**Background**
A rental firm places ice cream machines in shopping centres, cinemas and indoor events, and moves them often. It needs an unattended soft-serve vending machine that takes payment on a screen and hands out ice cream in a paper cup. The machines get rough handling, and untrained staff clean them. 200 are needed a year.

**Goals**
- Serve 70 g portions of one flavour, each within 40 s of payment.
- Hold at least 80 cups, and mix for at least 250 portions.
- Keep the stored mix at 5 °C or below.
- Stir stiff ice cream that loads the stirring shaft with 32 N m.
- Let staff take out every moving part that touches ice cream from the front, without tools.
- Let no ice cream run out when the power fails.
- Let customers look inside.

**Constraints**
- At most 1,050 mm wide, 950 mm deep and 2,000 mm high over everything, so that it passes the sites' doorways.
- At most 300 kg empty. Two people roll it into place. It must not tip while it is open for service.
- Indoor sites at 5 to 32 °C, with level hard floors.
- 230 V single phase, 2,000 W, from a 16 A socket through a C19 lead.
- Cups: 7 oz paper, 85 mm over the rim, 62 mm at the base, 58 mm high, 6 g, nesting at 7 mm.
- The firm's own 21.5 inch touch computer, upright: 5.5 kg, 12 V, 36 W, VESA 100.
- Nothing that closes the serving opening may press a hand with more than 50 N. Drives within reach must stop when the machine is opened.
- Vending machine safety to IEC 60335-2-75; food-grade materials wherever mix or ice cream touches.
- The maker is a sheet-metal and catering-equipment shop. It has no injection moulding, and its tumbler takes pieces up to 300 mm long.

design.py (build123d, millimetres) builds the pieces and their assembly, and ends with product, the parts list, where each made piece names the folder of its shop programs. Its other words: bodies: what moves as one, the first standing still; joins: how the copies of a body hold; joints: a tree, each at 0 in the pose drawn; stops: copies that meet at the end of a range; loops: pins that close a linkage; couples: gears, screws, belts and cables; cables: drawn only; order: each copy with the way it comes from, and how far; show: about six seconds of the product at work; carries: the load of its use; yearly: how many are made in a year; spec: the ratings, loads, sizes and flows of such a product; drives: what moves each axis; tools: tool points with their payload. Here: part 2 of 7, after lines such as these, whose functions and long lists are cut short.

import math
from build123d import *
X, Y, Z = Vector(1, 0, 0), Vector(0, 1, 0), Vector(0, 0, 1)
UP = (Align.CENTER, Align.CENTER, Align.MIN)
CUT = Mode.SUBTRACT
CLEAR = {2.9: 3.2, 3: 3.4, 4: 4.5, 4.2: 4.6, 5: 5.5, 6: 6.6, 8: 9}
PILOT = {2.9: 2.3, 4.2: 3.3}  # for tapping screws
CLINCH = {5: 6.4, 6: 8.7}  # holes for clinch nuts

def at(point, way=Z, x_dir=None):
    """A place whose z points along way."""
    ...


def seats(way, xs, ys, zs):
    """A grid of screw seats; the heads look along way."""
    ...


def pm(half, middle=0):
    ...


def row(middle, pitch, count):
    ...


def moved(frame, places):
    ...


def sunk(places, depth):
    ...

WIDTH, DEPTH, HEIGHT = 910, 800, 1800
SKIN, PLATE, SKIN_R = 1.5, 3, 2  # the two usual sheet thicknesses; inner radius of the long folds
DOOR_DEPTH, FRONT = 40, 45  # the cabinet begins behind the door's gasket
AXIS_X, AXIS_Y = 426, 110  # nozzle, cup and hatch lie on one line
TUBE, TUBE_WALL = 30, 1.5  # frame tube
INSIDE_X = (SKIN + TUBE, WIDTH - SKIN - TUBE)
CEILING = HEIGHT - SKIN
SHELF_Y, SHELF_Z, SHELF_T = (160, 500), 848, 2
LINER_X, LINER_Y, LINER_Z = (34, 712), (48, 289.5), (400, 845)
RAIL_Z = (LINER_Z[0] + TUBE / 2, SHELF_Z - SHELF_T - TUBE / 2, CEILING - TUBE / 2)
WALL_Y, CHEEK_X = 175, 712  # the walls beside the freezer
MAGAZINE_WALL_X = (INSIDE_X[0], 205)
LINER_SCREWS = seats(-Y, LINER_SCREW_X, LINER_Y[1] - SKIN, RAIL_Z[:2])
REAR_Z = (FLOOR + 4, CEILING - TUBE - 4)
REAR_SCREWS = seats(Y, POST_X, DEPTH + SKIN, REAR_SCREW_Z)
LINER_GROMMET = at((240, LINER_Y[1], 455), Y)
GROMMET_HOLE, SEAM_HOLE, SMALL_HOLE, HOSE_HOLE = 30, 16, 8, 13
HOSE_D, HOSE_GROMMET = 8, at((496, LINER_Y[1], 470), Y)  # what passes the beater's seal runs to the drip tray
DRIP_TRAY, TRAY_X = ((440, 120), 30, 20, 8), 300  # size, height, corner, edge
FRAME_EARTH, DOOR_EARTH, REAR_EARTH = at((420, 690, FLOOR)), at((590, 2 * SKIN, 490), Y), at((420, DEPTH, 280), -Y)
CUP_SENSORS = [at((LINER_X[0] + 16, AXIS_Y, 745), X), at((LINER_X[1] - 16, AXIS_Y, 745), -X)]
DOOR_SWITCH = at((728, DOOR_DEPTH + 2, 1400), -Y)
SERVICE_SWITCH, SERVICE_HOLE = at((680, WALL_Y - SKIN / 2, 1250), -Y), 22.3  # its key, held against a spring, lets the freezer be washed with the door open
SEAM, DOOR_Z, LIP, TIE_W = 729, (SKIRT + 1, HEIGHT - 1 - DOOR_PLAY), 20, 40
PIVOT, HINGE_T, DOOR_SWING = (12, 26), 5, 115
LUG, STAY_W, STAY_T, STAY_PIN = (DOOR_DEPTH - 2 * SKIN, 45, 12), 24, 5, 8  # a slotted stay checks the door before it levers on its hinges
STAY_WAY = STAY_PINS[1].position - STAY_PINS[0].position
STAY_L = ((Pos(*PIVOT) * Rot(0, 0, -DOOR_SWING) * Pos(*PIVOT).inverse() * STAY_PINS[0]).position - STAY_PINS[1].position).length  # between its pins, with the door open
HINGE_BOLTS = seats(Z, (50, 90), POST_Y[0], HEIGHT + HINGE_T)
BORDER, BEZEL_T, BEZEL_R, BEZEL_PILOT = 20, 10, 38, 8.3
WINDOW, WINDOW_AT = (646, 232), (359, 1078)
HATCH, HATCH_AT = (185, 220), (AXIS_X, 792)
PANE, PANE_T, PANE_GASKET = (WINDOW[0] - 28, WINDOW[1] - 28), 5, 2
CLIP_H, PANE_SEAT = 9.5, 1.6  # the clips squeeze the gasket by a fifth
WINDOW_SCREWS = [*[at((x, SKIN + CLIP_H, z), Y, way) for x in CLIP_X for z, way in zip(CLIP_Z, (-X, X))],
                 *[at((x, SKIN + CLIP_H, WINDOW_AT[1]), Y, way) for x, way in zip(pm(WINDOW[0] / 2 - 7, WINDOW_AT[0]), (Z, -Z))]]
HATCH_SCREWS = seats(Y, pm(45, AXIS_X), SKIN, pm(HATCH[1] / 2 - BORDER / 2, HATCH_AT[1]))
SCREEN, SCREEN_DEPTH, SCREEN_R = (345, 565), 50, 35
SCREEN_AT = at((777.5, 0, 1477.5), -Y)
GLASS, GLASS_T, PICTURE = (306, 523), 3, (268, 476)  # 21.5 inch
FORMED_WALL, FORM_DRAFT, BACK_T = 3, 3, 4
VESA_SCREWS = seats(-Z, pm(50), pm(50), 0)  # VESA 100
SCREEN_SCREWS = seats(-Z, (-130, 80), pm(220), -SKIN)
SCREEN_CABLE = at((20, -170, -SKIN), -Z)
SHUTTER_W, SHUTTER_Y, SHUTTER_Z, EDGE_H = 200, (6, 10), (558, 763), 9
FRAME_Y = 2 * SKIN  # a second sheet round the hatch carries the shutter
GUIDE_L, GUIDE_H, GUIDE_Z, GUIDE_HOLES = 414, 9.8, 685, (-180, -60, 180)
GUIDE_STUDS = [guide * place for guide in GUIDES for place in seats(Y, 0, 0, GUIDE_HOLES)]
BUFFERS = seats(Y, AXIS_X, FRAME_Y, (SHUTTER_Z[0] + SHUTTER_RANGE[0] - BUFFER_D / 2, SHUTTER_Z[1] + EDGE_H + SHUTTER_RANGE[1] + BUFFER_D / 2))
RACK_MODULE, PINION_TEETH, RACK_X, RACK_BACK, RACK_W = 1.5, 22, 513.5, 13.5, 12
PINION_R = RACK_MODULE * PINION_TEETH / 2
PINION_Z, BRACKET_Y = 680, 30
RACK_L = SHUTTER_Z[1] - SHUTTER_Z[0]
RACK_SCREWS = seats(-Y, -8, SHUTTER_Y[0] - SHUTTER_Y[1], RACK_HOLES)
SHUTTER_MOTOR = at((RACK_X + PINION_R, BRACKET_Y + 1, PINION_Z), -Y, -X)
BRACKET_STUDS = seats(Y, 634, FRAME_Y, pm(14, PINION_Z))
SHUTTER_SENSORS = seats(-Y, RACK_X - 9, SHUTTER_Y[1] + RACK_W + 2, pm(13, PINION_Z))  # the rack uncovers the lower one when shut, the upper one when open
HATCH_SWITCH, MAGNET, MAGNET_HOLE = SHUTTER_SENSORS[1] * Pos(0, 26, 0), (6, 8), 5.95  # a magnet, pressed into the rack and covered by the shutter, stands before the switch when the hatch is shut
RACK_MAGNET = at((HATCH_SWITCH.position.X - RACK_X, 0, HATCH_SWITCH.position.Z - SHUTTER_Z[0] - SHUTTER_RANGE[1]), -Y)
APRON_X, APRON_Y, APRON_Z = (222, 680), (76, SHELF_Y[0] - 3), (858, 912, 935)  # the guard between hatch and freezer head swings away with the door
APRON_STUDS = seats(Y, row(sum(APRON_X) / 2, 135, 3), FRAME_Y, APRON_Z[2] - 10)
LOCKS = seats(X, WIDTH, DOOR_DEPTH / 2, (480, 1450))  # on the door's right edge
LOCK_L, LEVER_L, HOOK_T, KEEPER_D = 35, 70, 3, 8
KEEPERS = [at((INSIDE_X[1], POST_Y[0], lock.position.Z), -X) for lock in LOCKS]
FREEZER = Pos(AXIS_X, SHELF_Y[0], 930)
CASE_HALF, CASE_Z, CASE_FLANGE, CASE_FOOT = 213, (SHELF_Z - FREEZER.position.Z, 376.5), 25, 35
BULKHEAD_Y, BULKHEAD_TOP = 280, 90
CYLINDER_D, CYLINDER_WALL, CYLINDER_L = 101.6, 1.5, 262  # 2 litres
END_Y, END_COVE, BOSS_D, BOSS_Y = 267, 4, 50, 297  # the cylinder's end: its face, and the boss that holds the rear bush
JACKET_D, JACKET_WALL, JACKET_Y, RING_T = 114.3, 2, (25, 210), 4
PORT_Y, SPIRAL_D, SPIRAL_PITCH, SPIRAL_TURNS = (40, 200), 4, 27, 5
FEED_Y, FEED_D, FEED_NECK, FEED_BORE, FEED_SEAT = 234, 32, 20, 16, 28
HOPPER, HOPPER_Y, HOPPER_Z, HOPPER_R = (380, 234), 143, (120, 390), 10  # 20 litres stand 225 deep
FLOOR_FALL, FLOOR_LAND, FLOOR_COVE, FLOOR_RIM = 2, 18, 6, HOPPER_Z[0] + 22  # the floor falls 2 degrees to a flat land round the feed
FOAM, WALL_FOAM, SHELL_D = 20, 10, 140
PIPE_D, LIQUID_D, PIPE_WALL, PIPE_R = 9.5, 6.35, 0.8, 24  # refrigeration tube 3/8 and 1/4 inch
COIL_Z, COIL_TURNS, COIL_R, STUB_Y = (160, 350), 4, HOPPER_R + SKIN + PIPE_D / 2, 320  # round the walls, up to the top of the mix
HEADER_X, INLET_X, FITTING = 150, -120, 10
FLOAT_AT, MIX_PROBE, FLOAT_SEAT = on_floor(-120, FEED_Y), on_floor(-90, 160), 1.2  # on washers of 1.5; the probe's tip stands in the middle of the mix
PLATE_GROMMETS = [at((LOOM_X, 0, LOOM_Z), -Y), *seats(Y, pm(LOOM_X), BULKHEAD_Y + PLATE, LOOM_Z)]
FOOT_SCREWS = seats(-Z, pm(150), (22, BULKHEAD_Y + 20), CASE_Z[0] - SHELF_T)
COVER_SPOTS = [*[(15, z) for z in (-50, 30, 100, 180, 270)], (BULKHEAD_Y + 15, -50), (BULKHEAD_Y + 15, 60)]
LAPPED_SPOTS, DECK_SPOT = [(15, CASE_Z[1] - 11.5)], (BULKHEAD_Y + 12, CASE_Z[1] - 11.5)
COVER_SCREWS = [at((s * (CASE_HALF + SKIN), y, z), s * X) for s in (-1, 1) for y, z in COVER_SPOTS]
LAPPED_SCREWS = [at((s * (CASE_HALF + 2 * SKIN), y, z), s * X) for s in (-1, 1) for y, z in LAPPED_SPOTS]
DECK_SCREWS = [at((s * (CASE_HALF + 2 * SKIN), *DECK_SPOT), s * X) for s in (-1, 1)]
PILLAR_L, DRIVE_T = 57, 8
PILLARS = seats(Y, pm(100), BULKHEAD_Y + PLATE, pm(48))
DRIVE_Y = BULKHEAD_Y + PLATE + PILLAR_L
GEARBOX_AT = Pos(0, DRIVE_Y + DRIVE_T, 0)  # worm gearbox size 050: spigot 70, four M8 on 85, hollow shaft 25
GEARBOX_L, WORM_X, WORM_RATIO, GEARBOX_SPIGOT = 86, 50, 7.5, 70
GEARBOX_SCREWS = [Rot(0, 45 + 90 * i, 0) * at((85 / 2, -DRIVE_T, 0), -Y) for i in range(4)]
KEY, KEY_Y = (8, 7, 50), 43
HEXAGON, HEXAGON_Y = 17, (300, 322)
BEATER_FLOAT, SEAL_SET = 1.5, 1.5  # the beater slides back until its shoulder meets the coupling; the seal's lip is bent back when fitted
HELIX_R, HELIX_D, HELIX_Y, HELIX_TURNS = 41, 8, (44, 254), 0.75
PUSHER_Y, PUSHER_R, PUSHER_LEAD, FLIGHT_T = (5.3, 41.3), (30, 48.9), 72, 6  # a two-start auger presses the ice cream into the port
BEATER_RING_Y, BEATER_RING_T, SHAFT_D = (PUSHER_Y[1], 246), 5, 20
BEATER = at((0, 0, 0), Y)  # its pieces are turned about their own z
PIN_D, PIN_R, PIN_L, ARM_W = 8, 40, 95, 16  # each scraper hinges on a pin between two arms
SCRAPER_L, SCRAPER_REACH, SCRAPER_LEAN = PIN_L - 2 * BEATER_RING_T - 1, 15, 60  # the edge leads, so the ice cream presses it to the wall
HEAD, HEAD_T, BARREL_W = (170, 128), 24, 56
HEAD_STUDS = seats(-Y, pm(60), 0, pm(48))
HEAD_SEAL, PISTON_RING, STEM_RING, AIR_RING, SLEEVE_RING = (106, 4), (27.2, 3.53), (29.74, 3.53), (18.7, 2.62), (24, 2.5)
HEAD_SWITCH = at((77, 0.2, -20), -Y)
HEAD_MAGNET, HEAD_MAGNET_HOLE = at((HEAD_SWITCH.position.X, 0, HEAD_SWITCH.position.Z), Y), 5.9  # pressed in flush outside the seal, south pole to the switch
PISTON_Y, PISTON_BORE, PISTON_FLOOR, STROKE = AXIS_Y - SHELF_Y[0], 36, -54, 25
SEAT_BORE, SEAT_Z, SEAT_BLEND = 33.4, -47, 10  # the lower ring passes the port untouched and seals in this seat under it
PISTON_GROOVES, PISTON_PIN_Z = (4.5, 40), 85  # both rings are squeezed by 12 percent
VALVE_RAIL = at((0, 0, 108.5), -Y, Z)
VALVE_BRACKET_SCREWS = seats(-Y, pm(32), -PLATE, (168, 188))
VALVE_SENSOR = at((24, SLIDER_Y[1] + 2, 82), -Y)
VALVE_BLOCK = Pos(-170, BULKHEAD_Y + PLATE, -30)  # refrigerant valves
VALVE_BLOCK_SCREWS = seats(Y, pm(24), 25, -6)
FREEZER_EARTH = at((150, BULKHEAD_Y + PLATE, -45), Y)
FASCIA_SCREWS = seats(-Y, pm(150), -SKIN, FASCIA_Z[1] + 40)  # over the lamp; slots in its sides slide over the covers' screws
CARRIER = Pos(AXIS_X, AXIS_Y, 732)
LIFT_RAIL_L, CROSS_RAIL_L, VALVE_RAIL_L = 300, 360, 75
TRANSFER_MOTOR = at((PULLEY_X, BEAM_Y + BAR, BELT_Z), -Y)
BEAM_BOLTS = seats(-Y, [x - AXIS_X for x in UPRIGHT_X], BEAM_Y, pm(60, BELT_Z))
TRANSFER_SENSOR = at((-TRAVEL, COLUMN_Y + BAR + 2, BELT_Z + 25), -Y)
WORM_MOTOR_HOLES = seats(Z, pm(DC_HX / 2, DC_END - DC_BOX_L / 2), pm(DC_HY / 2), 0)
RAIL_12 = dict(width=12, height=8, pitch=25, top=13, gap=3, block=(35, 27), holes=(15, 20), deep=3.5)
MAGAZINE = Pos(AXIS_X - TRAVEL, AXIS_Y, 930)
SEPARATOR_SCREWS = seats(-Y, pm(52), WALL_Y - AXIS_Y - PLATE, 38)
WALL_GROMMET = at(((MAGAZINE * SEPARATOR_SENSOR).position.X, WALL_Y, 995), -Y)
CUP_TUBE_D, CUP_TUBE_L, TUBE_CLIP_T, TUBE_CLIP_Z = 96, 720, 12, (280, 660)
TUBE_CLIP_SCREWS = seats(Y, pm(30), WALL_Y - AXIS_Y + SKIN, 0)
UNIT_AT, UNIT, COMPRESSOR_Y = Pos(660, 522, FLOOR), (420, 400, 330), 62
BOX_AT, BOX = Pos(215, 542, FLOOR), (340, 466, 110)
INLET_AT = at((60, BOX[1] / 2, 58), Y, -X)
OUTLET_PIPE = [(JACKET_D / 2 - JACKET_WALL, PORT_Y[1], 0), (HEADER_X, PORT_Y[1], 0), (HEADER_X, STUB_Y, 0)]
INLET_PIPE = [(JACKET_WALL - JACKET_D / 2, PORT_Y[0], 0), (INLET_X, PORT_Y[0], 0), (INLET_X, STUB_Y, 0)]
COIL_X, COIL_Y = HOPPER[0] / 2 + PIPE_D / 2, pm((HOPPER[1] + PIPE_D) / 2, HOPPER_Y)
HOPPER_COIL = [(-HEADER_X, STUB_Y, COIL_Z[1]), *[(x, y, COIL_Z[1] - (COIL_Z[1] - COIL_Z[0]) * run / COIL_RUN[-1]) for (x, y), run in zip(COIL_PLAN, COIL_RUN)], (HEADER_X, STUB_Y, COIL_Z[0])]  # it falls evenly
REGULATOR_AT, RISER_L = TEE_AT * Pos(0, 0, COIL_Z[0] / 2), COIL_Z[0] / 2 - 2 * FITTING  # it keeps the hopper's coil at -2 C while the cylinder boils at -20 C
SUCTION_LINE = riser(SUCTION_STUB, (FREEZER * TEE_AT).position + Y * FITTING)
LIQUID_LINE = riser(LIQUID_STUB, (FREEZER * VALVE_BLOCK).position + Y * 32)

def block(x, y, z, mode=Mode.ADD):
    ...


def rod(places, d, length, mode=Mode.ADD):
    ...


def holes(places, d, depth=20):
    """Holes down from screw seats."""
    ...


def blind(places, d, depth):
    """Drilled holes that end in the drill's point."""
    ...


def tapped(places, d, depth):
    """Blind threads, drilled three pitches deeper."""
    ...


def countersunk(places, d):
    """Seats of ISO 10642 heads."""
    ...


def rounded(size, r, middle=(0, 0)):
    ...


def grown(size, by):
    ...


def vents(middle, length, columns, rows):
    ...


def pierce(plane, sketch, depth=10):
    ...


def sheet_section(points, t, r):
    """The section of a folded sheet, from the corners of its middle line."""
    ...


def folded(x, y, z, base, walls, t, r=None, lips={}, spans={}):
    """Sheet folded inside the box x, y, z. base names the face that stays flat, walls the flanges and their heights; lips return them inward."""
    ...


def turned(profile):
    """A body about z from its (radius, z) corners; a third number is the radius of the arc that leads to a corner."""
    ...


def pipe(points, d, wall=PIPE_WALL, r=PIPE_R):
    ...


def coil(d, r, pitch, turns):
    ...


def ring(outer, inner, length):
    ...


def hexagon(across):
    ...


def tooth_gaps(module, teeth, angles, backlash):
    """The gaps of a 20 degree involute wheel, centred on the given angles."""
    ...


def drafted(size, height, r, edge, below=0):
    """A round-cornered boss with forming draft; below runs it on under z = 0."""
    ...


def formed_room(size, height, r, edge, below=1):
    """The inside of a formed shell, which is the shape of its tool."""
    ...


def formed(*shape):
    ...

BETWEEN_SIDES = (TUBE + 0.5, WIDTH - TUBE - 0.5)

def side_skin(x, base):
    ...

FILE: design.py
def make_right_side():
    with BuildPart() as side:
        add(side_skin((WIDTH - TUBE, WIDTH), "+X"))
        holes(REAR_SCREWS, CLEAR[4.2])
        pierce(Plane.YZ.offset(WIDTH), vents((180, 265), 80, 2, 16))  # air for the condenser
    return side.part


def make_roof():
    with BuildPart() as roof:
        add(folded((0, WIDTH), (FRONT, DEPTH), (HEIGHT - TUBE, HEIGHT), "+Z", {"-Y": TUBE, "+Y": TUBE}, SKIN, SKIN_R, spans={"-Y": BETWEEN_SIDES, "+Y": BETWEEN_SIDES}))
        holes(HINGE_BOLTS, CLEAR[6])
    return roof.part


def make_rear_panel():
    between_posts = (INSIDE_X[0] + 4, INSIDE_X[1] - 4)
    face, inlet = Plane.XZ.offset(-DEPTH), (BOX_AT * INLET_AT).position
    with BuildPart() as panel:
        add(folded((2, WIDTH - 2), (DEPTH - 20, DEPTH + SKIN), REAR_Z, "+Y", {"-Z": 20, "+Z": 20}, SKIN, spans={"-Z": between_posts, "+Z": between_posts}))
        holes(REAR_SCREWS, CLEAR[4.2])
        pierce(face, vents((UNIT_AT.position.X, 295), 120, 3, 22))  # warm air from the condenser
        pierce(face, vents((WIDTH / 2, 1600), 120, 3, 8))  # fresh air past the beater's motor
        pierce(face, rounded((76, 76), 6, (inlet.X, inlet.Z)))
        holes([REAR_EARTH], 4)
    return panel.part


def make_shelf():
    with BuildPart() as shelf:
        block((2 * SKIN, WIDTH - 2 * SKIN), SHELF_Y, (SHELF_Z - SHELF_T, SHELF_Z))
        holes(moved(FREEZER, FOOT_SCREWS), CLEAR[6])
    return shelf.part


def make_magazine_wall():
    with BuildPart() as wall:
        add(folded(MAGAZINE_WALL_X, (WALL_Y, WALL_Y + 25), (SHELF_Z, CEILING), "-Y", {"-X": 25, "+X": 25}, SKIN))
        pierce(Plane.XZ.offset(-WALL_Y), rounded((76, 74), 6, (MAGAZINE.position.X, MAGAZINE.position.Z - 32)))  # the separator's drive passes
        holes(moved(MAGAZINE, SEPARATOR_SCREWS), PILOT[4.2])
        holes([WALL_GROMMET], SMALL_HOLE)
        for z in TUBE_CLIP_Z:
            holes(moved(MAGAZINE * Pos(0, 0, z), TUBE_CLIP_SCREWS), CLEAR[4.2])
    return wall.part


def keyed_outline(play):
    with BuildSketch() as outline:  # IEC 60947-5-1: 22.3 with its keyway
        Circle(SERVICE_HOLE / 2 - play)
        Rectangle(3.2 - 2 * play, 24.1 - SERVICE_HOLE / 2 - play, align=(Align.CENTER, Align.MIN))
    return outline.sketch


def make_chamber_wall():
    front = FRONT + 6
    with BuildPart() as wall:
        corners = [(AXIS_X + CASE_HALF + 10, WALL_Y), (CHEEK_X, WALL_Y), (CHEEK_X, front), (CHEEK_X + 35, front)]
        extrude(Plane.XY.offset(SHELF_Z) * sheet_section(corners, SKIN, SKIN), RAIL_Z[2] - TUBE / 2 - SHELF_Z, dir=Z)
        holes([DOOR_SWITCH], 8.4)
        pierce(Plane(SERVICE_SWITCH), keyed_outline(0), 3)
    return wall.part


def make_liner():
    deep = LINER_Y[1] - LINER_Y[0]
    with BuildPart() as liner:
        add(folded(LINER_X, LINER_Y, LINER_Z, "+Y", {"-X": deep, "+X": deep, "-Z": deep}, SKIN))
        holes(LINER_SCREWS, CLEAR[4.2])
        holes(moved(CARRIER, BEAM_BOLTS), CLEAR[6])
        holes(CUP_SENSORS, 8.4)
        holes([CARRIER * TRANSFER_SENSOR], 14, 40)
        holes([LINER_GROMMET], GROMMET_HOLE)
        holes([HOSE_GROMMET], HOSE_HOLE)
        motor = (CARRIER * TRANSFER_MOTOR).position
        pierce(Plane.XZ.offset(-motor.Y), rounded((52, 48), 4, (motor.X, motor.Z)))
    return liner.part


HOPPER_LID, LID_LINER_T, LID_LINER_Z = (grown(HOPPER, 10), 40, 24, 8), 2, 15  # foam lies between shell and liner


def make_drip_tray():
    return formed(*DRIP_TRAY)


def make_hinge_plate():
    bolts = [(bolt.position.X - PIVOT[0], bolt.position.Y - PIVOT[1]) for bolt in HINGE_BOLTS]
    with BuildPart() as plate:
        with BuildSketch() as outline:
            Polygon((-11, -11), (11, -11), (30, 19), (93, 19), (93, 52), (-11, 52), align=None)
            fillet(outline.vertices(), 8)
            Circle(4, mode=CUT)
            with Locations(*bolts):
                Circle(CLEAR[6] / 2, mode=CUT)
        extrude(amount=HINGE_T)
    return plate.part


# ---- Door
FACE = Plane.XZ
DOOR_SIDES = ("-X", "+X", "-Z", "+Z")
PIVOT_ENDS = [at((*PIVOT, DOOR_Z[0]), -Z), at((*PIVOT, DOOR_Z[1]), Z)]


def door_skin(x, outer):
    return folded(x, (0, DOOR_DEPTH), DOOR_Z, "-Y", {**dict.fromkeys(DOOR_SIDES, DOOR_DEPTH - SKIN), outer: DOOR_DEPTH}, SKIN, SKIN_R, {outer: LIP})


def make_door_tie():
    with BuildPart() as tie:  # joins the two skins at top and bottom, and seats the gasket
        block((LIP, WIDTH - LIP), (DOOR_DEPTH - SKIN, DOOR_DEPTH), (0, TIE_W))
    return tie.part


DOOR_PASS = at((SEAM - SKIN, DOOR_DEPTH / 2, 1240), -X)  # the screen's cables cross the seam


def make_door_panel():
    with BuildPart() as door:
        add(door_skin((0, SEAM), "-X"))
        for size, middle in ((WINDOW, WINDOW_AT), (HATCH, HATCH_AT)):
            pierce(FACE, rounded(grown(size, 1 - BORDER), BEZEL_R - BORDER + 1, middle))
        holes(WINDOW_SCREWS + HATCH_SCREWS, CLEAR[2.9])
        holes(moved(SCREEN_AT, SCREEN_SCREWS), CLEAR[4])
        holes(PIVOT_ENDS, 10.4, 3)
        holes([DOOR_PASS], SEAM_HOLE, 3)
    return door.part


def make_door_strip():
    with BuildPart() as strip:
        add(door_skin((SEAM, WIDTH), "+X"))
        holes(moved(SCREEN_AT, SCREEN_SCREWS), CLEAR[4])
        holes([SCREEN_AT * SCREEN_CABLE], GROMMET_HOLE)
        holes([DOOR_PASS], SEAM_HOLE, 6)
        for lock in LOCKS:
            pierce(Plane(lock), lock_outline(0.2), 3)
    return strip.part


def lock_outline(play):
    with BuildSketch() as outline:  # cam lock 19, 16 across its flats
        Circle((19 + play) / 2)
        Rectangle(16 + play, 30, mode=Mode.INTERSECT)
    return outline.sketch


def make_door_rib():
    return folded(pm(280), (0, 20), pm(30), "-Y", {"-Z": 20, "+Z": 20}, SKIN)


def make_strip_back():
    face, cable = FACE.offset(-DOOR_DEPTH), (SCREEN_AT * SCREEN_CABLE).position
    with BuildPart() as back:  # closes the strip into a box that keeps the door from twisting; the door switch senses it
        block((SEAM - 15, WIDTH - LIP), (DOOR_DEPTH - SKIN, DOOR_DEPTH), (DOOR_Z[0] + TIE_W, DOOR_Z[1] - TIE_W))
        for lock in LOCKS:
            pierce(face, rounded((64, 96), 8, (INSIDE_X[1] - 28, lock.position.Z + 20)))
        pierce(face, rounded((50, 50), 8, (cable.X, cable.Z)))
        rod([screw for screw in moved(SCREEN_AT, SCREEN_SCREWS) if screw.position.X > SEAM], 16, DOOR_DEPTH, CUT)
    return back.part


def make_head_guard():
    (front, back), (low, step, top), half = APRON_Y, APRON_Z, SKIN / 2
    nozzle = Vector(AXIS_X, AXIS_Y) - Vector(PIVOT)
    with BuildPart() as guard:
        corners = [(FRAME_Y + half, top), (FRAME_Y + half, step), (front, step), (front, low + half), (back, low + half)]
        extrude(Plane.YZ.offset(APRON_X[0]) * sheet_section(corners, SKIN, SKIN), APRON_X[1] - APRON_X[0], dir=X)
        with BuildSketch(Plane.XY.offset(low)):  # the nozzle's way out as the door swings
            SlotArc(CenterArc(PIVOT, nozzle.length, nozzle.get_angle(X), 10, mode=Mode.PRIVATE), 34)
        extrude(amount=SKIN, mode=CUT)
        rod(APRON_STUDS, CLEAR[4], SKIN, CUT)
    return guard.part


def make_stay_lug():
    with BuildPart() as lug:  # its tapped edge lies on z = 0
        with BuildSketch(Plane.YZ) as outline:
            Rectangle(*LUG[:2], align=(Align.CENTER, Align.MAX))
            chamfer(outline.vertices(), 4)
        extrude(amount=LUG[2] / 2, both=True)
        tapped([Pos()], 6, 12)
    return lug.part


def make_door_stay():
    with BuildPart() as stay:
        with BuildSketch():
            SlotCenterPoint((STAY_L / 2, 0), (STAY_L, 0), STAY_W)
            Circle(STAY_PIN / 2 + 0.15, mode=CUT)
            SlotCenterPoint(((STAY_L + STAY_WAY.length) / 2 - 5, 0), (STAY_L - 0.25, 0), STAY_PIN + 0.5, mode=CUT)
        extrude(amount=STAY_T)
    return stay.part


HINGE_BOSS_R = PIVOT[0] - SKIN  # it lies against the door's side wall, which carries the door's weight
HINGE_BOSS = [(5, 0.5), (5.5, 0), (HINGE_BOSS_R - 0.5, 0), (HINGE_BOSS_R, 0.5), (HINGE_BOSS_R, 19.5), (HINGE_BOSS_R - 0.5, 20), (5.5, 20), (5, 19.5)]


def make_hinge_boss():
    return turned(HINGE_BOSS)


def make_lock_hook():
    reach = KEEPERS[0].position.Y - LOCKS[0].position.Y
    with BuildPart() as hook:
        with BuildSketch() as outline:
            Polygon((-10, -10), (reach + 13, -10), (reach + 13, 14), (-10, 10), align=None)
            fillet(outline.vertices(), 6)
            SlotArc(CenterArc((0, 0), reach, -30, 30, mode=Mode.PRIVATE), KEEPER_D + 0.4, mode=CUT)
            with Locations((reach, -10)):  # the straight flank draws the door onto its gasket
                Rectangle(KEEPER_D + 0.4, 20, mode=CUT)
            Rectangle(8.1, 8.1, mode=CUT)
        extrude(amount=HOOK_T)
    return hook.part


WINDOW_PILOTS, HATCH_PILOTS = ([at((s.position.X - x, s.position.Z - z, 0), -Z) for s in screws] for (x, z), screws in ((WINDOW_AT, WINDOW_SCREWS), (HATCH_AT, HATCH_SCREWS)))


def bezel(size, pilots):
    with BuildPart() as frame:
        extrude(rounded(size, BEZEL_R), BEZEL_T)
        fillet(frame.edges().group_by(Axis.Z)[-1], 3)
        extrude(rounded(grown(size, -BORDER), BEZEL_R - BORDER), BEZEL_T, mode=CUT)
        blind(pilots, PILOT[2.9], BEZEL_PILOT)
    return frame.part


def make_window_bezel():
    return bezel(WINDOW, WINDOW_PILOTS)


def make_hatch_bezel():
    return bezel(HATCH, HATCH_PILOTS)


def make_pane_gasket():
    with BuildPart() as gasket:
        extrude(rounded(PANE, 20), PANE_GASKET)
        extrude(rounded(grown(WINDOW, 1 - BORDER), BEZEL_R - BORDER + 1), PANE_GASKET, mode=CUT)
    return gasket.part


def make_pane_clip():
    with BuildPart() as clip:
        block(pm(10), (-6, 12), (-CLIP_H, 0))
        block(pm(10), (6.5, 12), (-CLIP_H, PANE_T + PANE_SEAT - CLIP_H), CUT)
        holes([Pos()], CLEAR[2.9])
    return clip.part


SCREEN_SHELL = (SCREEN, SCREEN_DEPTH, SCREEN_R, 7)
SCREEN_OPENING, RECESS_LEAN, DOOR_BED, GLASS_BED = grown(GLASS, -9), 45, 0.15, 0.5  # bedded in silicone on the door and under the glass


def screen_recess(wall):
    """The step that takes the display's glass; with a wall, its back."""
    with BuildPart() as recess:
        by = 0.3 + wall * math.tan(math.radians(45 - RECESS_LEAN / 2))
        extrude(Plane.XY.offset(SCREEN_DEPTH - GLASS_T - GLASS_BED - wall) * rounded(grown(GLASS, by), 10 + by), 10, taper=-RECESS_LEAN)
    return recess.part


def screen_room(below=1):
    with BuildPart() as room:
        add(formed_room(*SCREEN_SHELL, below))
        add(screen_recess(FORMED_WALL), mode=CUT)
    return room.part


def make_screen_housing():
    with BuildPart() as housing:
        add(drafted(*SCREEN_SHELL))
        add(screen_recess(0), mode=CUT)
        add(screen_room(), mode=CUT)
        extrude(rounded(SCREEN_OPENING, 6), SCREEN_DEPTH, mode=CUT)
        extrude(rounded(grown(SCREEN, 1), 1), DOOR_BED, mode=CUT)
    return housing.part


def make_screen_back():
    with BuildPart() as plate:
        extrude(rounded(grown(SCREEN, -FORMED_WALL - 0.6), SCREEN_R - FORMED_WALL), BACK_T)
        countersunk(VESA_SCREWS, 4)
        holes(SCREEN_SCREWS, 4)
        holes([SCREEN_CABLE], GROMMET_HOLE + 10)
        for y in pm(130):
            pierce(Plane.XY, rounded((110, 120), 15, (-85, y)))
    return plate.part


def make_hatch_frame():
    with BuildPart() as frame:
        extrude(FACE.offset(-FRAME_Y) * rounded((350, 472), 8, (478, GUIDE_Z + 17)), SKIN)
        pierce(FACE, rounded((174, 392), 10, (AXIS_X, GUIDE_Z + 2)))
        holes(sunk(HATCH_SCREWS, -SKIN), 8)
        holes(GUIDE_STUDS + BRACKET_STUDS + APRON_STUDS + BUFFERS + [DOOR_EARTH], 4)
    return frame.part


def make_shutter():
    with BuildPart() as shutter:
        block(pm(SHUTTER_W / 2), (0, SHUTTER_Y[1] - SHUTTER_Y[0]), (0, RACK_L))
        holes(moved(Pos(RACK_X - AXIS_X, SHUTTER_Y[1] - SHUTTER_Y[0], 0), RACK_SCREWS), CLEAR[2.9])
    return shutter.part


EDGE_SECTION, EDGE_X = [(-1.5, -6), (0, -6), (0, 0), (4, 0), (4, -6), (5.5, -6), (5.5, EDGE_H - 1.5), (4, EDGE_H), (0, EDGE_H), (-1.5, EDGE_H - 1.5)], (-90, 73)
GUIDE_SECTION = [(-14, 0), (8, 0), (8, GUIDE_H), (-14, GUIDE_H), (-14, 7.3), (-7.6, 7.3), (-7.6, 2.7), (-14, 2.7)]


def make_shutter_edge():
    with BuildPart() as edge:
        with BuildSketch(Plane.YZ.offset(EDGE_X[0])):
            Polygon(*EDGE_SECTION, align=None)
        extrude(amount=EDGE_X[1] - EDGE_X[0], dir=X)
    return edge.part


def make_shutter_guide():
    with BuildPart() as guide:
        with BuildSketch():
            Polygon(*GUIDE_SECTION, align=None)
        extrude(amount=GUIDE_L / 2, both=True)
        holes(seats(Y, 0, GUIDE_H, GUIDE_HOLES), CLEAR[4])
    return guide.part


RACK_PITCH = math.pi * RACK_MODULE
RACK_GAPS = [z for i in range(-40, 40) if -2 < (z := PINION_Z - SHUTTER_Z[0] + i * RACK_PITCH) < RACK_L + 2]


def make_rack():
    half = lambda x: RACK_PITCH / 4 + x * math.tan(math.radians(20))
    root = -1.25 * RACK_MODULE
    with BuildPart() as rack:
        block((-RACK_BACK, RACK_MODULE), (0, RACK_W), (0, RACK_L))
        with BuildSketch(Plane.XZ):
            with Locations(*[(0, z) for z in RACK_GAPS]):
                Polygon((root, -half(root)), (2, -half(2)), (2, half(2)), (root, half(root)), align=None)
        extrude(amount=-RACK_W, mode=CUT)
        holes(RACK_SCREWS, PILOT[2.9])
        blind([RACK_MAGNET], MAGNET_HOLE, MAGNET[1])
    return rack.part


PINION_HUB, PINION_L, PINION_BACKLASH = 6, 14, 0.25
PINION_TIP = PINION_R + RACK_MODULE
PINION = [(3, 0.3), (3.3, 0), (7.7, 0), (8, 0.3), (8, PINION_HUB), (PINION_TIP, PINION_HUB), (PINION_TIP, PINION_L), (3, PINION_L)]
PINION_SET_SCREW = at((7.5, 0, PINION_HUB / 2), X)


def make_pinion():
    with BuildPart() as pinion:
        add(turned(PINION))
        for gap in tooth_gaps(RACK_MODULE, PINION_TEETH, [(i + 0.5) * 360 / PINION_TEETH for i in range(PINION_TEETH)], PINION_BACKLASH):
            extrude(Plane.XY.offset(PINION_HUB) * gap, PINION_L, dir=Z, mode=CUT)
        holes([PINION_SET_SCREW * Pos(0, 0, 0.5)], 3, 8)
    return pinion.part


def make_shutter_bracket():
    web = BRACKET_STUDS[0].position.X - 16
    with BuildPart() as bracket:
        corners = [(RACK_X - 20, BRACKET_Y), (web, BRACKET_Y), (web, FRAME_Y + 1), (web + 28, FRAME_Y + 1)]
        extrude(Plane.XY.offset(PINION_Z - 23) * sheet_section(corners, 2, 2), HATCH_SWITCH.position.Z - PINION_Z + 33, dir=Z)
        holes(moved(SHUTTER_MOTOR, sunk(WORM_MOTOR_HOLES, -2)), CLEAR[3], 2)
        rod([SHUTTER_MOTOR], 11, 2, CUT)
        holes([*SHUTTER_SENSORS, HATCH_SWITCH], 8.4)
        with BuildSketch(*[Plane(stud) for stud in BRACKET_STUDS]):  # slots set the mesh
            SlotCenterToCenter(2, CLEAR[4])
        extrude(amount=2, mode=CUT)
    return bracket.part


# ---- Freezer
CYLINDER_BORE = CYLINDER_D - 2 * CYLINDER_WALL
CASE_WALLS = {"-X": CASE_FLANGE, "+X": CASE_FLANGE, "-Z": CASE_FOOT}


def rail_screws(rail, length, size):
    count = int((length - 12) // size["pitch"]) + 1
    return moved(rail, seats(Z, row(0, size["pitch"], count), 0, size["height"] - 4.5))


VALVE_RAIL_SCREWS = rail_screws(VALVE_RAIL, VALVE_RAIL_L, RAIL_12)


def make_front_plate():
    with BuildPart() as plate:
        add(folded(pm(CASE_HALF), (0, CASE_FOOT), CASE_Z, "-Y", CASE_WALLS, PLATE))
        rod([BEATER], CYLINDER_D + 0.2, PLATE, CUT)
        holes(FOOT_SCREWS, CLINCH[6])
        holes(COVER_SCREWS + LAPPED_SCREWS + FASCIA_SCREWS + VALVE_BRACKET_SCREWS, 3, 6)
        holes(VALVE_RAIL_SCREWS, 3)
        holes([HEAD_SWITCH * Pos(0, 0, 1), VALVE_SENSOR], 8)
        holes(PLATE_GROMMETS[:1], GROMMET_HOLE)
    return plate.part


def make_bulkhead():
    with BuildPart() as plate:
        add(folded(pm(CASE_HALF), (BULKHEAD_Y, BULKHEAD_Y + CASE_FOOT), (CASE_Z[0], BULKHEAD_TOP), "-Y", CASE_WALLS, PLATE))
        holes(seats(Y, 0, BULKHEAD_Y + PLATE, 0), BOSS_D + 0.2)
        holes([FREEZER_EARTH], 4)
        holes(seats(Y, (HEADER_X, INLET_X), BULKHEAD_Y + PLATE, 0), 14)
        holes(PLATE_GROMMETS[1:], GROMMET_HOLE)
        holes(PILLARS, 10.2)
        holes(FOOT_SCREWS, CLINCH[6])
        holes(COVER_SCREWS, 3, 6)
        holes(moved(VALVE_BLOCK, VALVE_BLOCK_SCREWS), 3, 30)
    return plate.part


FEED_PORT = at((0, -CYLINDER_D / 2, FEED_Y), -Y)
JACKET_PORTS = [at((s * JACKET_D / 2, 0, y - JACKET_Y[0]), s * X) for s, y in zip((-1, 1), PORT_Y)]


def make_cylinder():
    with BuildPart() as tube:
        add(ring(CYLINDER_D, CYLINDER_BORE, CYLINDER_L))
        holes([FEED_PORT], FEED_BORE)
    return tube.part


def make_jacket():
    with BuildPart() as tube:
        add(ring(JACKET_D, JACKET_D - 2 * JACKET_WALL, JACKET_Y[1] - JACKET_Y[0]))
        holes(JACKET_PORTS, PIPE_D + 0.1)
    return tube.part


def make_jacket_ring():
    return ring(JACKET_D, CYLINDER_D + 0.2, RING_T)


def make_jacket_spiral():
    return coil(SPIRAL_D, (CYLINDER_D + SPIRAL_D) / 2, SPIRAL_PITCH, SPIRAL_TURNS)


REAR_BUSH, REAR_BUSH_L = (SHAFT_D, 23, 30), 21.5
CYLINDER_END = [(CYLINDER_BORE / 2, CYLINDER_L), (CYLINDER_BORE / 2, END_Y - END_COVE), (CYLINDER_BORE / 2 - END_COVE, END_Y, -END_COVE), (REAR_BUSH[1] / 2 + 1, END_Y), (REAR_BUSH[1] / 2, END_Y + 1.5), (REAR_BUSH[1] / 2, BOSS_Y),
                (BOSS_D / 2 - 1, BOSS_Y), (BOSS_D / 2, BOSS_Y - 1), (BOSS_D / 2, BULKHEAD_Y), (CYLINDER_D / 2, BULKHEAD_Y), (CYLINDER_D / 2, CYLINDER_L)]  # butt-welded, so the corner is a cove and the seam is polished flush
SOCKET_Z = (CYLINDER_BORE / 2, HOPPER_Z[0])
FEED_SOCKET = [(FEED_BORE / 2, SOCKET_Z[0]), (FEED_NECK / 2, SOCKET_Z[0]), (FEED_NECK / 2, SOCKET_Z[1] - 40), (FEED_D / 2, SOCKET_Z[1] - 34), (FEED_D / 2, SOCKET_Z[1] - SKIN), (FEED_SEAT / 2, SOCKET_Z[1] - SKIN), (FEED_SEAT / 2, SOCKET_Z[1]),
               (12, SOCKET_Z[1]), (11.5, SOCKET_Z[1] - 1.5), (11.5, SOCKET_Z[1] - 25), (FEED_BORE / 2, SOCKET_Z[1] - 27)]
PILLAR = [(0, -PLATE), (4.5, -PLATE), (5, 0.5 - PLATE), (5, 0), (10, 0), (10, PILLAR_L - 0.5), (9.5, PILLAR_L), (0, PILLAR_L)]


def make_cylinder_end():
    return turned(CYLINDER_END)


def make_feed_socket():
    with BuildPart() as socket:  # its saddle lies on the cylinder all round, and is welded through
        add(turned(FEED_SOCKET))
        rod([at((0, -FEED_D, 0), Y)], CYLINDER_D, 2 * FEED_D, CUT)
    return socket.part


def make_pillar():
    with BuildPart() as pillar:
        add(turned(PILLAR))
        tapped([Pos(0, 0, PILLAR_L)], 8, 16)
    return pillar.part


def make_outlet_pipe():
    return pipe(OUTLET_PIPE, PIPE_D)


def make_inlet_pipe():
    return pipe(INLET_PIPE, PIPE_D)


def make_hopper_coil():
    return pipe(HOPPER_COIL, PIPE_D, r=COIL_R)


def make_suction_riser():
    return ring(PIPE_D, PIPE_D - 2 * PIPE_WALL, RISER_L)


def make_suction_line():
    return pipe(SUCTION_LINE, PIPE_D)


def make_liquid_line():
    return pipe(LIQUID_LINE, LIQUID_D)


def make_hopper_wall():
    half = HOPPER[1] / 2
    return folded(pm(HOPPER[0] / 2), (-half, 0), (FLOOR_RIM, HOPPER_Z[1]), "-Y", {"-X": half, "+X": half}, SKIN, HOPPER_R)


def hopper_pan(wall, top=FLOOR_RIM):
    """The room over the hopper's floor; with a wall, the floor's outside."""
    low, reach = HOPPER_Z[0] - wall, HOPPER[0]
    with BuildPart() as pan:
        extrude(Plane.XY.offset(low) * rounded(grown(HOPPER, wall - SKIN), HOPPER_R + wall, (0, HOPPER_Y)), top - low)
        add(Pos(0, FEED_Y, low) * Rot(0, 0, 90) * turned([(FLOOR_LAND, 0), (reach, 0), (reach, (reach - FLOOR_LAND) * math.tan(math.radians(FLOOR_FALL)))]), mode=CUT)
        fillet([edge for edge in pan.edges() if edge.geom_type not in (GeomType.LINE, GeomType.CIRCLE)], FLOOR_COVE + wall)
    return pan.part


def make_hopper_floor():
    with BuildPart() as floor:  # coved all round; its rim is butt-welded to the walls
        add(hopper_pan(SKIN))
        add(hopper_pan(0), mode=CUT)
        holes(seats(Z, 0, FEED_Y, HOPPER_Z[0]), FEED_SEAT + 0.2)
        holes(sunk([FLOAT_AT, MIX_PROBE], -1), 10.2)
    return floor.part


DECK_Z = CASE_Z[1] + SKIN


def make_deck():
    with BuildPart() as deck:  # welded to the hopper all round
        add(folded(pm(CASE_HALF + 2 * SKIN), (0, BULKHEAD_Y + CASE_FLANGE), (DECK_Z - 22, DECK_Z), "+Z", {"-X": 22, "+X": 22}, SKIN))
        pierce(Plane.XY.offset(DECK_Z), rounded(grown(HOPPER, 0.1), HOPPER_R + SKIN + 0.1, (0, HOPPER_Y)))
        holes(LAPPED_SCREWS, CLEAR[3])
        holes(DECK_SCREWS, CLEAR[4.2])
    return deck.part


def make_hopper_lid():
    return formed(*HOPPER_LID)


def make_lid_liner():
    by = -FORMED_WALL - (LID_LINER_Z + LID_LINER_T) * math.tan(math.radians(FORM_DRAFT))
    with BuildPart() as liner:
        extrude(rounded(grown(HOPPER_LID[0], by), HOPPER_LID[2] + by), LID_LINER_T)
    return liner.part


def make_lid_foam():
    with BuildPart() as board:  # shut in between lid and liner
        extrude(rounded(grown(HOPPER, 5), 20), FOAM)
    return board.part


def make_side_cover():
    with BuildPart() as cover:
        block((0, SKIN), (0, BULKHEAD_Y + CASE_FLANGE), (CASE_Z[0] + 2, CASE_Z[1] - 2))
        holes([at((SKIN, y, z), X) for y, z in COVER_SPOTS + LAPPED_SPOTS], CLEAR[3])
        holes([at((SKIN, *DECK_SPOT), X)], PILOT[4.2])
    return cover.part


FOAM_X, FOAM_Y, FOAM_Z = COIL_X + PIPE_D / 2, pm(HOPPER[1] / 2 + PIPE_D, HOPPER_Y), (HOPPER_Z[0] - SKIN, CASE_Z[1])  # inner faces: the boards lie on the coil


def make_long_foam():
    with BuildPart() as board:
        block(pm(CASE_HALF - 2 * PLATE), (FOAM_Y[0] - WALL_FOAM, FOAM_Y[0]), (FOAM_Z[0] - FOAM, FOAM_Z[1]))
    return board.part


def make_rear_foam():
    with BuildPart() as board:
        block(pm(FOAM_X + WALL_FOAM), (FOAM_Y[1], FOAM_Y[1] + WALL_FOAM), FOAM_Z)
        pierce(Plane.XZ.offset(-FOAM_Y[1]), rounded((28, 14), 5, (7 - HEADER_X, COIL_Z[1])))  # the coil's two ends pass
        block((HEADER_X - 21, HEADER_X + 8), (0, STUB_Y), (0, COIL_Z[0] + 8), CUT)
    return board.part


def make_short_foam():
    with BuildPart() as board:
        block((0, WALL_FOAM), (FOAM_Y[0] + 0.5, FOAM_Y[1]), FOAM_Z)
    return board.part


def make_floor_foam():
    shift = CASE_FLANGE + 1 - FOAM_Y[0]  # it slides in behind the front plate's flange, then forward
    with BuildPart() as board:
        with BuildSketch(Plane.XY.offset(FOAM_Z[0] - FOAM)):
            with Locations((0, HOPPER_Y + WALL_FOAM / 2)):
                Rectangle(2 * (FOAM_X + WALL_FOAM), FOAM_Y[1] - FOAM_Y[0] + WALL_FOAM)
            with Locations((-HOPPER[0] / 2, FEED_Y - shift / 2)):
                SlotCenterToCenter(HOPPER[0], FEED_D + 2 + shift, mode=CUT)
            with Locations((MIX_PROBE.position.X, MIX_PROBE.position.Y)):
                Circle(13, mode=CUT)
        extrude(amount=FOAM)
    return board.part


def ring_groove(r, o_ring, z, width):
    """The corners of an O-ring's groove in a shaft of radius r."""
    low, high = pm(width / 2, z)
    return [(r, low), (o_ring[0] / 2, low), (o_ring[0] / 2, high), (r, high)]


AIR_GROOVE_Z, SLEEVE_GROOVE_Z, AIR_TUBE_H = -12, 23, 255  # its mouth stands above the mix; the upper ring's friction keeps the sleeve's setting
AIR_TUBE = [(6, -22), (10.4, -22), (11.4, -20), *ring_groove(11.4, AIR_RING, AIR_GROOVE_Z, 3.6), (11.4, 0), (14, 0), *ring_groove(14, SLEEVE_RING, SLEEVE_GROOVE_Z, 3.4), (14, AIR_TUBE_H - 1), (13, AIR_TUBE_H), (6, AIR_TUBE_H)]
AIR_SLEEVE, FEED_HOLE_Z = [(15, 0), (17.5, 0), (18, 0.5), (18, 30), (14.1, 30), (14.1, 1.5)], 12
AIR_HOLE = at((14, 0, FEED_HOLE_Z), X)
SLEEVE_HOLES = [(Rot(0, 0, 120 * i) * at((18, 0, FEED_HOLE_Z), X), d) for i, d in enumerate((4, 3, 5))]  # three feed holes to choose from


def make_air_tube():
    with BuildPart() as tube:
        add(turned(AIR_TUBE))
        holes([AIR_HOLE], 6, 12)
    return tube.part


def make_air_sleeve():
    with BuildPart() as sleeve:
        add(turned(AIR_SLEEVE))
        for place, d in SLEEVE_HOLES:
            holes([place], d, 10)
    return sleeve.part


GUARD_Y, GUARD_BORE, PILOT_PLAY = (BULKHEAD_Y + PLATE, DRIVE_Y + 4), 60, 0.04  # it sits on the cylinder's boss and centres the drive plate, as the gearbox's spigot does from behind
GUARD = [(GUARD_BORE / 2, GUARD_Y[1]), (GUARD_BORE / 2, BOSS_Y), ((BOSS_D + PILOT_PLAY) / 2, BOSS_Y), ((BOSS_D + PILOT_PLAY) / 2, GUARD_Y[0]),
         (GEARBOX_SPIGOT / 2, GUARD_Y[0]), (GEARBOX_SPIGOT / 2, GUARD_Y[1] - 1), (GEARBOX_SPIGOT / 2 - 1, GUARD_Y[1])]

GUARD_DRAIN = at((0, GEARBOX_SPIGOT / 2, BOSS_Y + 6), Y)  # what passes the seal leaves by a hose


def make_coupling_guard():
    with BuildPart() as tube:
        add(turned(GUARD))
        holes([GUARD_DRAIN], 6, 8)
    return tube.part


def make_drive_plate(bore=GEARBOX_SPIGOT + PILOT_PLAY):
    with BuildPart() as plate:
        extrude(Plane.XZ * rounded((230, 124), 12), DRIVE_T)
        holes(seats(Y, 0, 0, 0), bore)
        holes(GEARBOX_SCREWS, CLEAR[8])
        holes([at((p.position.X, 0, p.position.Z), Y) for p in PILLARS], CLEAR[8])
    return plate.part


COUPLING_Z = (HEXAGON_Y[0] + BEATER_FLOAT, GEARBOX_AT.position.Y - 3, GEARBOX_AT.position.Y + GEARBOX_L + 2)
COUPLING = [(0, COUPLING_Z[0]), (17, COUPLING_Z[0]), (18, COUPLING_Z[0] + 1), (18, COUPLING_Z[1]), (12.49, COUPLING_Z[1]), (12.49, COUPLING_Z[2] - 1), (11.5, COUPLING_Z[2]), (0, COUPLING_Z[2])]
SOCKET_AF, SOCKET_DEPTH, KEYWAY_FLOOR = HEXAGON + 0.4, 25, 8.5
KEY_AT = at((KEYWAY_FLOOR, 0, GEARBOX_AT.position.Y + KEY_Y), X, Z)


def make_coupling():
    with BuildPart() as coupling:
        add(turned(COUPLING))
        rod([Pos(0, 0, COUPLING_Z[0])], HEXAGON, SOCKET_DEPTH + 6, CUT)
        extrude(Plane.XY.offset(COUPLING_Z[0]) * hexagon(SOCKET_AF), SOCKET_DEPTH, mode=CUT)
        tapped([Pos(0, 0, COUPLING_Z[2])], 8, 20)
        with BuildSketch(Plane(KEY_AT)):
            SlotOverall(KEY[2], KEY[0])
        extrude(amount=KEY[1], mode=CUT)
    return coupling.part


BEATER_SHAFT = [(0, -10), (3, -10), (5.95, -6), (5.95, PUSHER_Y[0]), (8, PUSHER_Y[0]), (SHAFT_D / 2, PUSHER_Y[0] + 2), (SHAFT_D / 2, HEXAGON_Y[1] - 3), (8, HEXAGON_Y[1]), (0, HEXAGON_Y[1])]


def make_beater_shaft():
    with BuildPart() as shaft:  # one hexagon drives the pusher, the other enters the coupling
        add(turned(BEATER_SHAFT))
        for start, end in ((0, PUSHER_Y[1]), HEXAGON_Y):
            with BuildSketch(Plane.XY.offset(start)):
                Circle(12)
                add(hexagon(HEXAGON - 0.1), mode=CUT)
            extrude(amount=end - start, mode=CUT)
    return shaft.part


def make_beater_arm():
    with BuildPart() as arm:  # about its pin; the saddle is welded to the shaft
        with BuildSketch():
            SlotCenterPoint((-PIN_R / 2, 0), (0, 0), ARM_W)
            Circle(PIN_D / 2 + 0.05, mode=CUT)
            with Locations((-PIN_R, 0)):
                Circle(SHAFT_D / 2, mode=CUT)
        extrude(amount=BEATER_RING_T / 2, both=True)
    return arm.part


def make_beater_pin():
    with BuildPart() as pin:
        Cylinder(PIN_D / 2, PIN_L)
    return pin.part


def make_beater_ring():
    with BuildPart() as wheel:
        with BuildSketch():
            Circle(HELIX_R - HELIX_D / 2)
            Circle(10.1, mode=CUT)
            with PolarLocations(0, 3):
                SlotArc(CenterArc((0, 0), 23, -30, 60, mode=Mode.PRIVATE), 16, mode=CUT)
        extrude(amount=BEATER_RING_T)
    return wheel.part


def make_beater_helix():
    return coil(HELIX_D, HELIX_R, (HELIX_Y[1] - HELIX_Y[0]) / HELIX_TURNS, HELIX_TURNS)


def scraper_section():
    with BuildSketch() as section:  # about its pin; the edge lies on +x
        Circle(PIN_D / 2 + 1.3)
        Polygon((0, -5), (SCRAPER_REACH - 3.5, -2.5), (SCRAPER_REACH, 0), (SCRAPER_REACH - 0.2, 0.4), (4, 3.3), align=None)
        SlotCenterPoint((-1.6, -4.5), (-3.2, -9), 3)  # this heel meets the wall before the blade can fold over
        Circle(PIN_D / 2 + 0.1, mode=CUT)
        Polygon((0, -3.5), (0, 3.5), (-2.8, 3.5), (-6, 5.5), (-6, -5.5), (-2.8, -3.5), align=None, mode=CUT)  # it snaps over the pin
    return section.sketch


def make_scraper():
    with BuildPart() as blade:
        extrude(scraper_section(), SCRAPER_L / 2, both=True)
    return blade.part


PUSHER_L, PUSHER_HEXAGON = PUSHER_Y[1] - PUSHER_Y[0], HEXAGON + 0.2
TIP_W, TIP_DEEP, TIP_ANGLE = 12, 3, 9  # the flights' feather ends are milled off
PUSHER_TIPS = [face * Rot(0, 0, start - TIP_ANGLE) * Pos(PUSHER_R[0] + 3, 0, 0) for face in (Pos(), at((0, 0, PUSHER_L), -Z)) for start in (0, 180)]


def make_pusher():
    root, tip = PUSHER_R
    with BuildPart() as flight:
        with BuildLine() as path:
            Helix(PUSHER_LEAD, PUSHER_LEAD * 0.75, tip)
        with BuildSketch(Plane.XZ):
            with Locations((tip, 0)):
                Rectangle(tip - root + 1, FLIGHT_T, align=(Align.MAX, Align.CENTER))
        sweep(path=path.line, is_frenet=True)
    with BuildPart() as pusher:
        Cylinder(root, PUSHER_L, align=UP)
        for start in (0, 180):
            add(Pos(0, 0, -PUSHER_LEAD / 8) * Rot(0, 0, start - 45) * flight.part)
        block(pm(2 * tip), pm(2 * tip), (0, PUSHER_L), Mode.INTERSECT)
        with BuildSketch(*map(Plane, PUSHER_TIPS)):
            SlotCenterPoint((15, 0), (30, 0), TIP_W)
        extrude(amount=TIP_DEEP, mode=CUT)
        extrude(hexagon(PUSHER_HEXAGON), PUSHER_L, mode=CUT)
    return pusher.part


SPIGOT_H, PORT_Z, NOZZLE_THREAD, SEAL_GROOVE, LEAD_IN = 4, -34, 20, (5.2, 3.1), 2
BLEND_Z = SEAT_Z + math.sqrt(SEAT_BLEND ** 2 - (SEAT_BLEND - (PISTON_BORE - SEAT_BORE) / 2) ** 2)
PISTON_ROOM = [(0, PISTON_FLOOR), (SEAT_BORE / 2, PISTON_FLOOR), (SEAT_BORE / 2, SEAT_Z), (PISTON_BORE / 2, BLEND_Z, -SEAT_BLEND), (PISTON_BORE / 2, HEAD[1] / 2 - LEAD_IN), (PISTON_BORE / 2 + LEAD_IN, HEAD[1] / 2), (0, HEAD[1] / 2)]


def make_head():
    with BuildPart() as head:
        extrude(Plane.XZ * rounded(HEAD, 14), HEAD_T)
        with BuildSketch(Plane.XY):
            with Locations((0, (PISTON_Y - 26 - HEAD_T) / 2)):
                Rectangle(BARREL_W, 26 - PISTON_Y - HEAD_T)
        extrude(amount=HEAD[1] / 2, both=True)
        rod([BEATER], CYLINDER_BORE - 0.4, SPIGOT_H)
        chamfer(head.edges().group_by(Axis.Y)[-1], LEAD_IN)
        with BuildSketch(Plane.XZ):  # the face seal's groove
            Circle((sum(HEAD_SEAL) + SEAL_GROOVE[0]) / 2)
            Circle((sum(HEAD_SEAL) - SEAL_GROOVE[0]) / 2, mode=CUT)
        extrude(amount=SEAL_GROOVE[1], mode=CUT)
        rod(HEAD_STUDS, 9.5, HEAD_T, CUT)
        holes([HEAD_MAGNET], HEAD_MAGNET_HOLE, MAGNET[1])
        holes(seats(Y, 0, SPIGOT_H, 0), 14, 16)
        holes(seats(Y, 0, SPIGOT_H, PORT_Z), 20, SPIGOT_H - PISTON_Y)
        add(Pos(0, PISTON_Y, 0) * turned(PISTON_ROOM), mode=CUT)
        holes(seats(-Z, 0, PISTON_Y, -HEAD[1] / 2), NOZZLE_THREAD, 12)
    return head.part


PISTON_R, NOSE_R, NOSE_L, PISTON_L, PISTON_TOP, RING_GROOVE = PISTON_BORE / 2 - 0.15, SEAT_BORE / 2 - 0.15, 12, 124, 146, 4.7
PISTON_PIN = at((7, 0, PISTON_PIN_Z - PISTON_FLOOR), X)
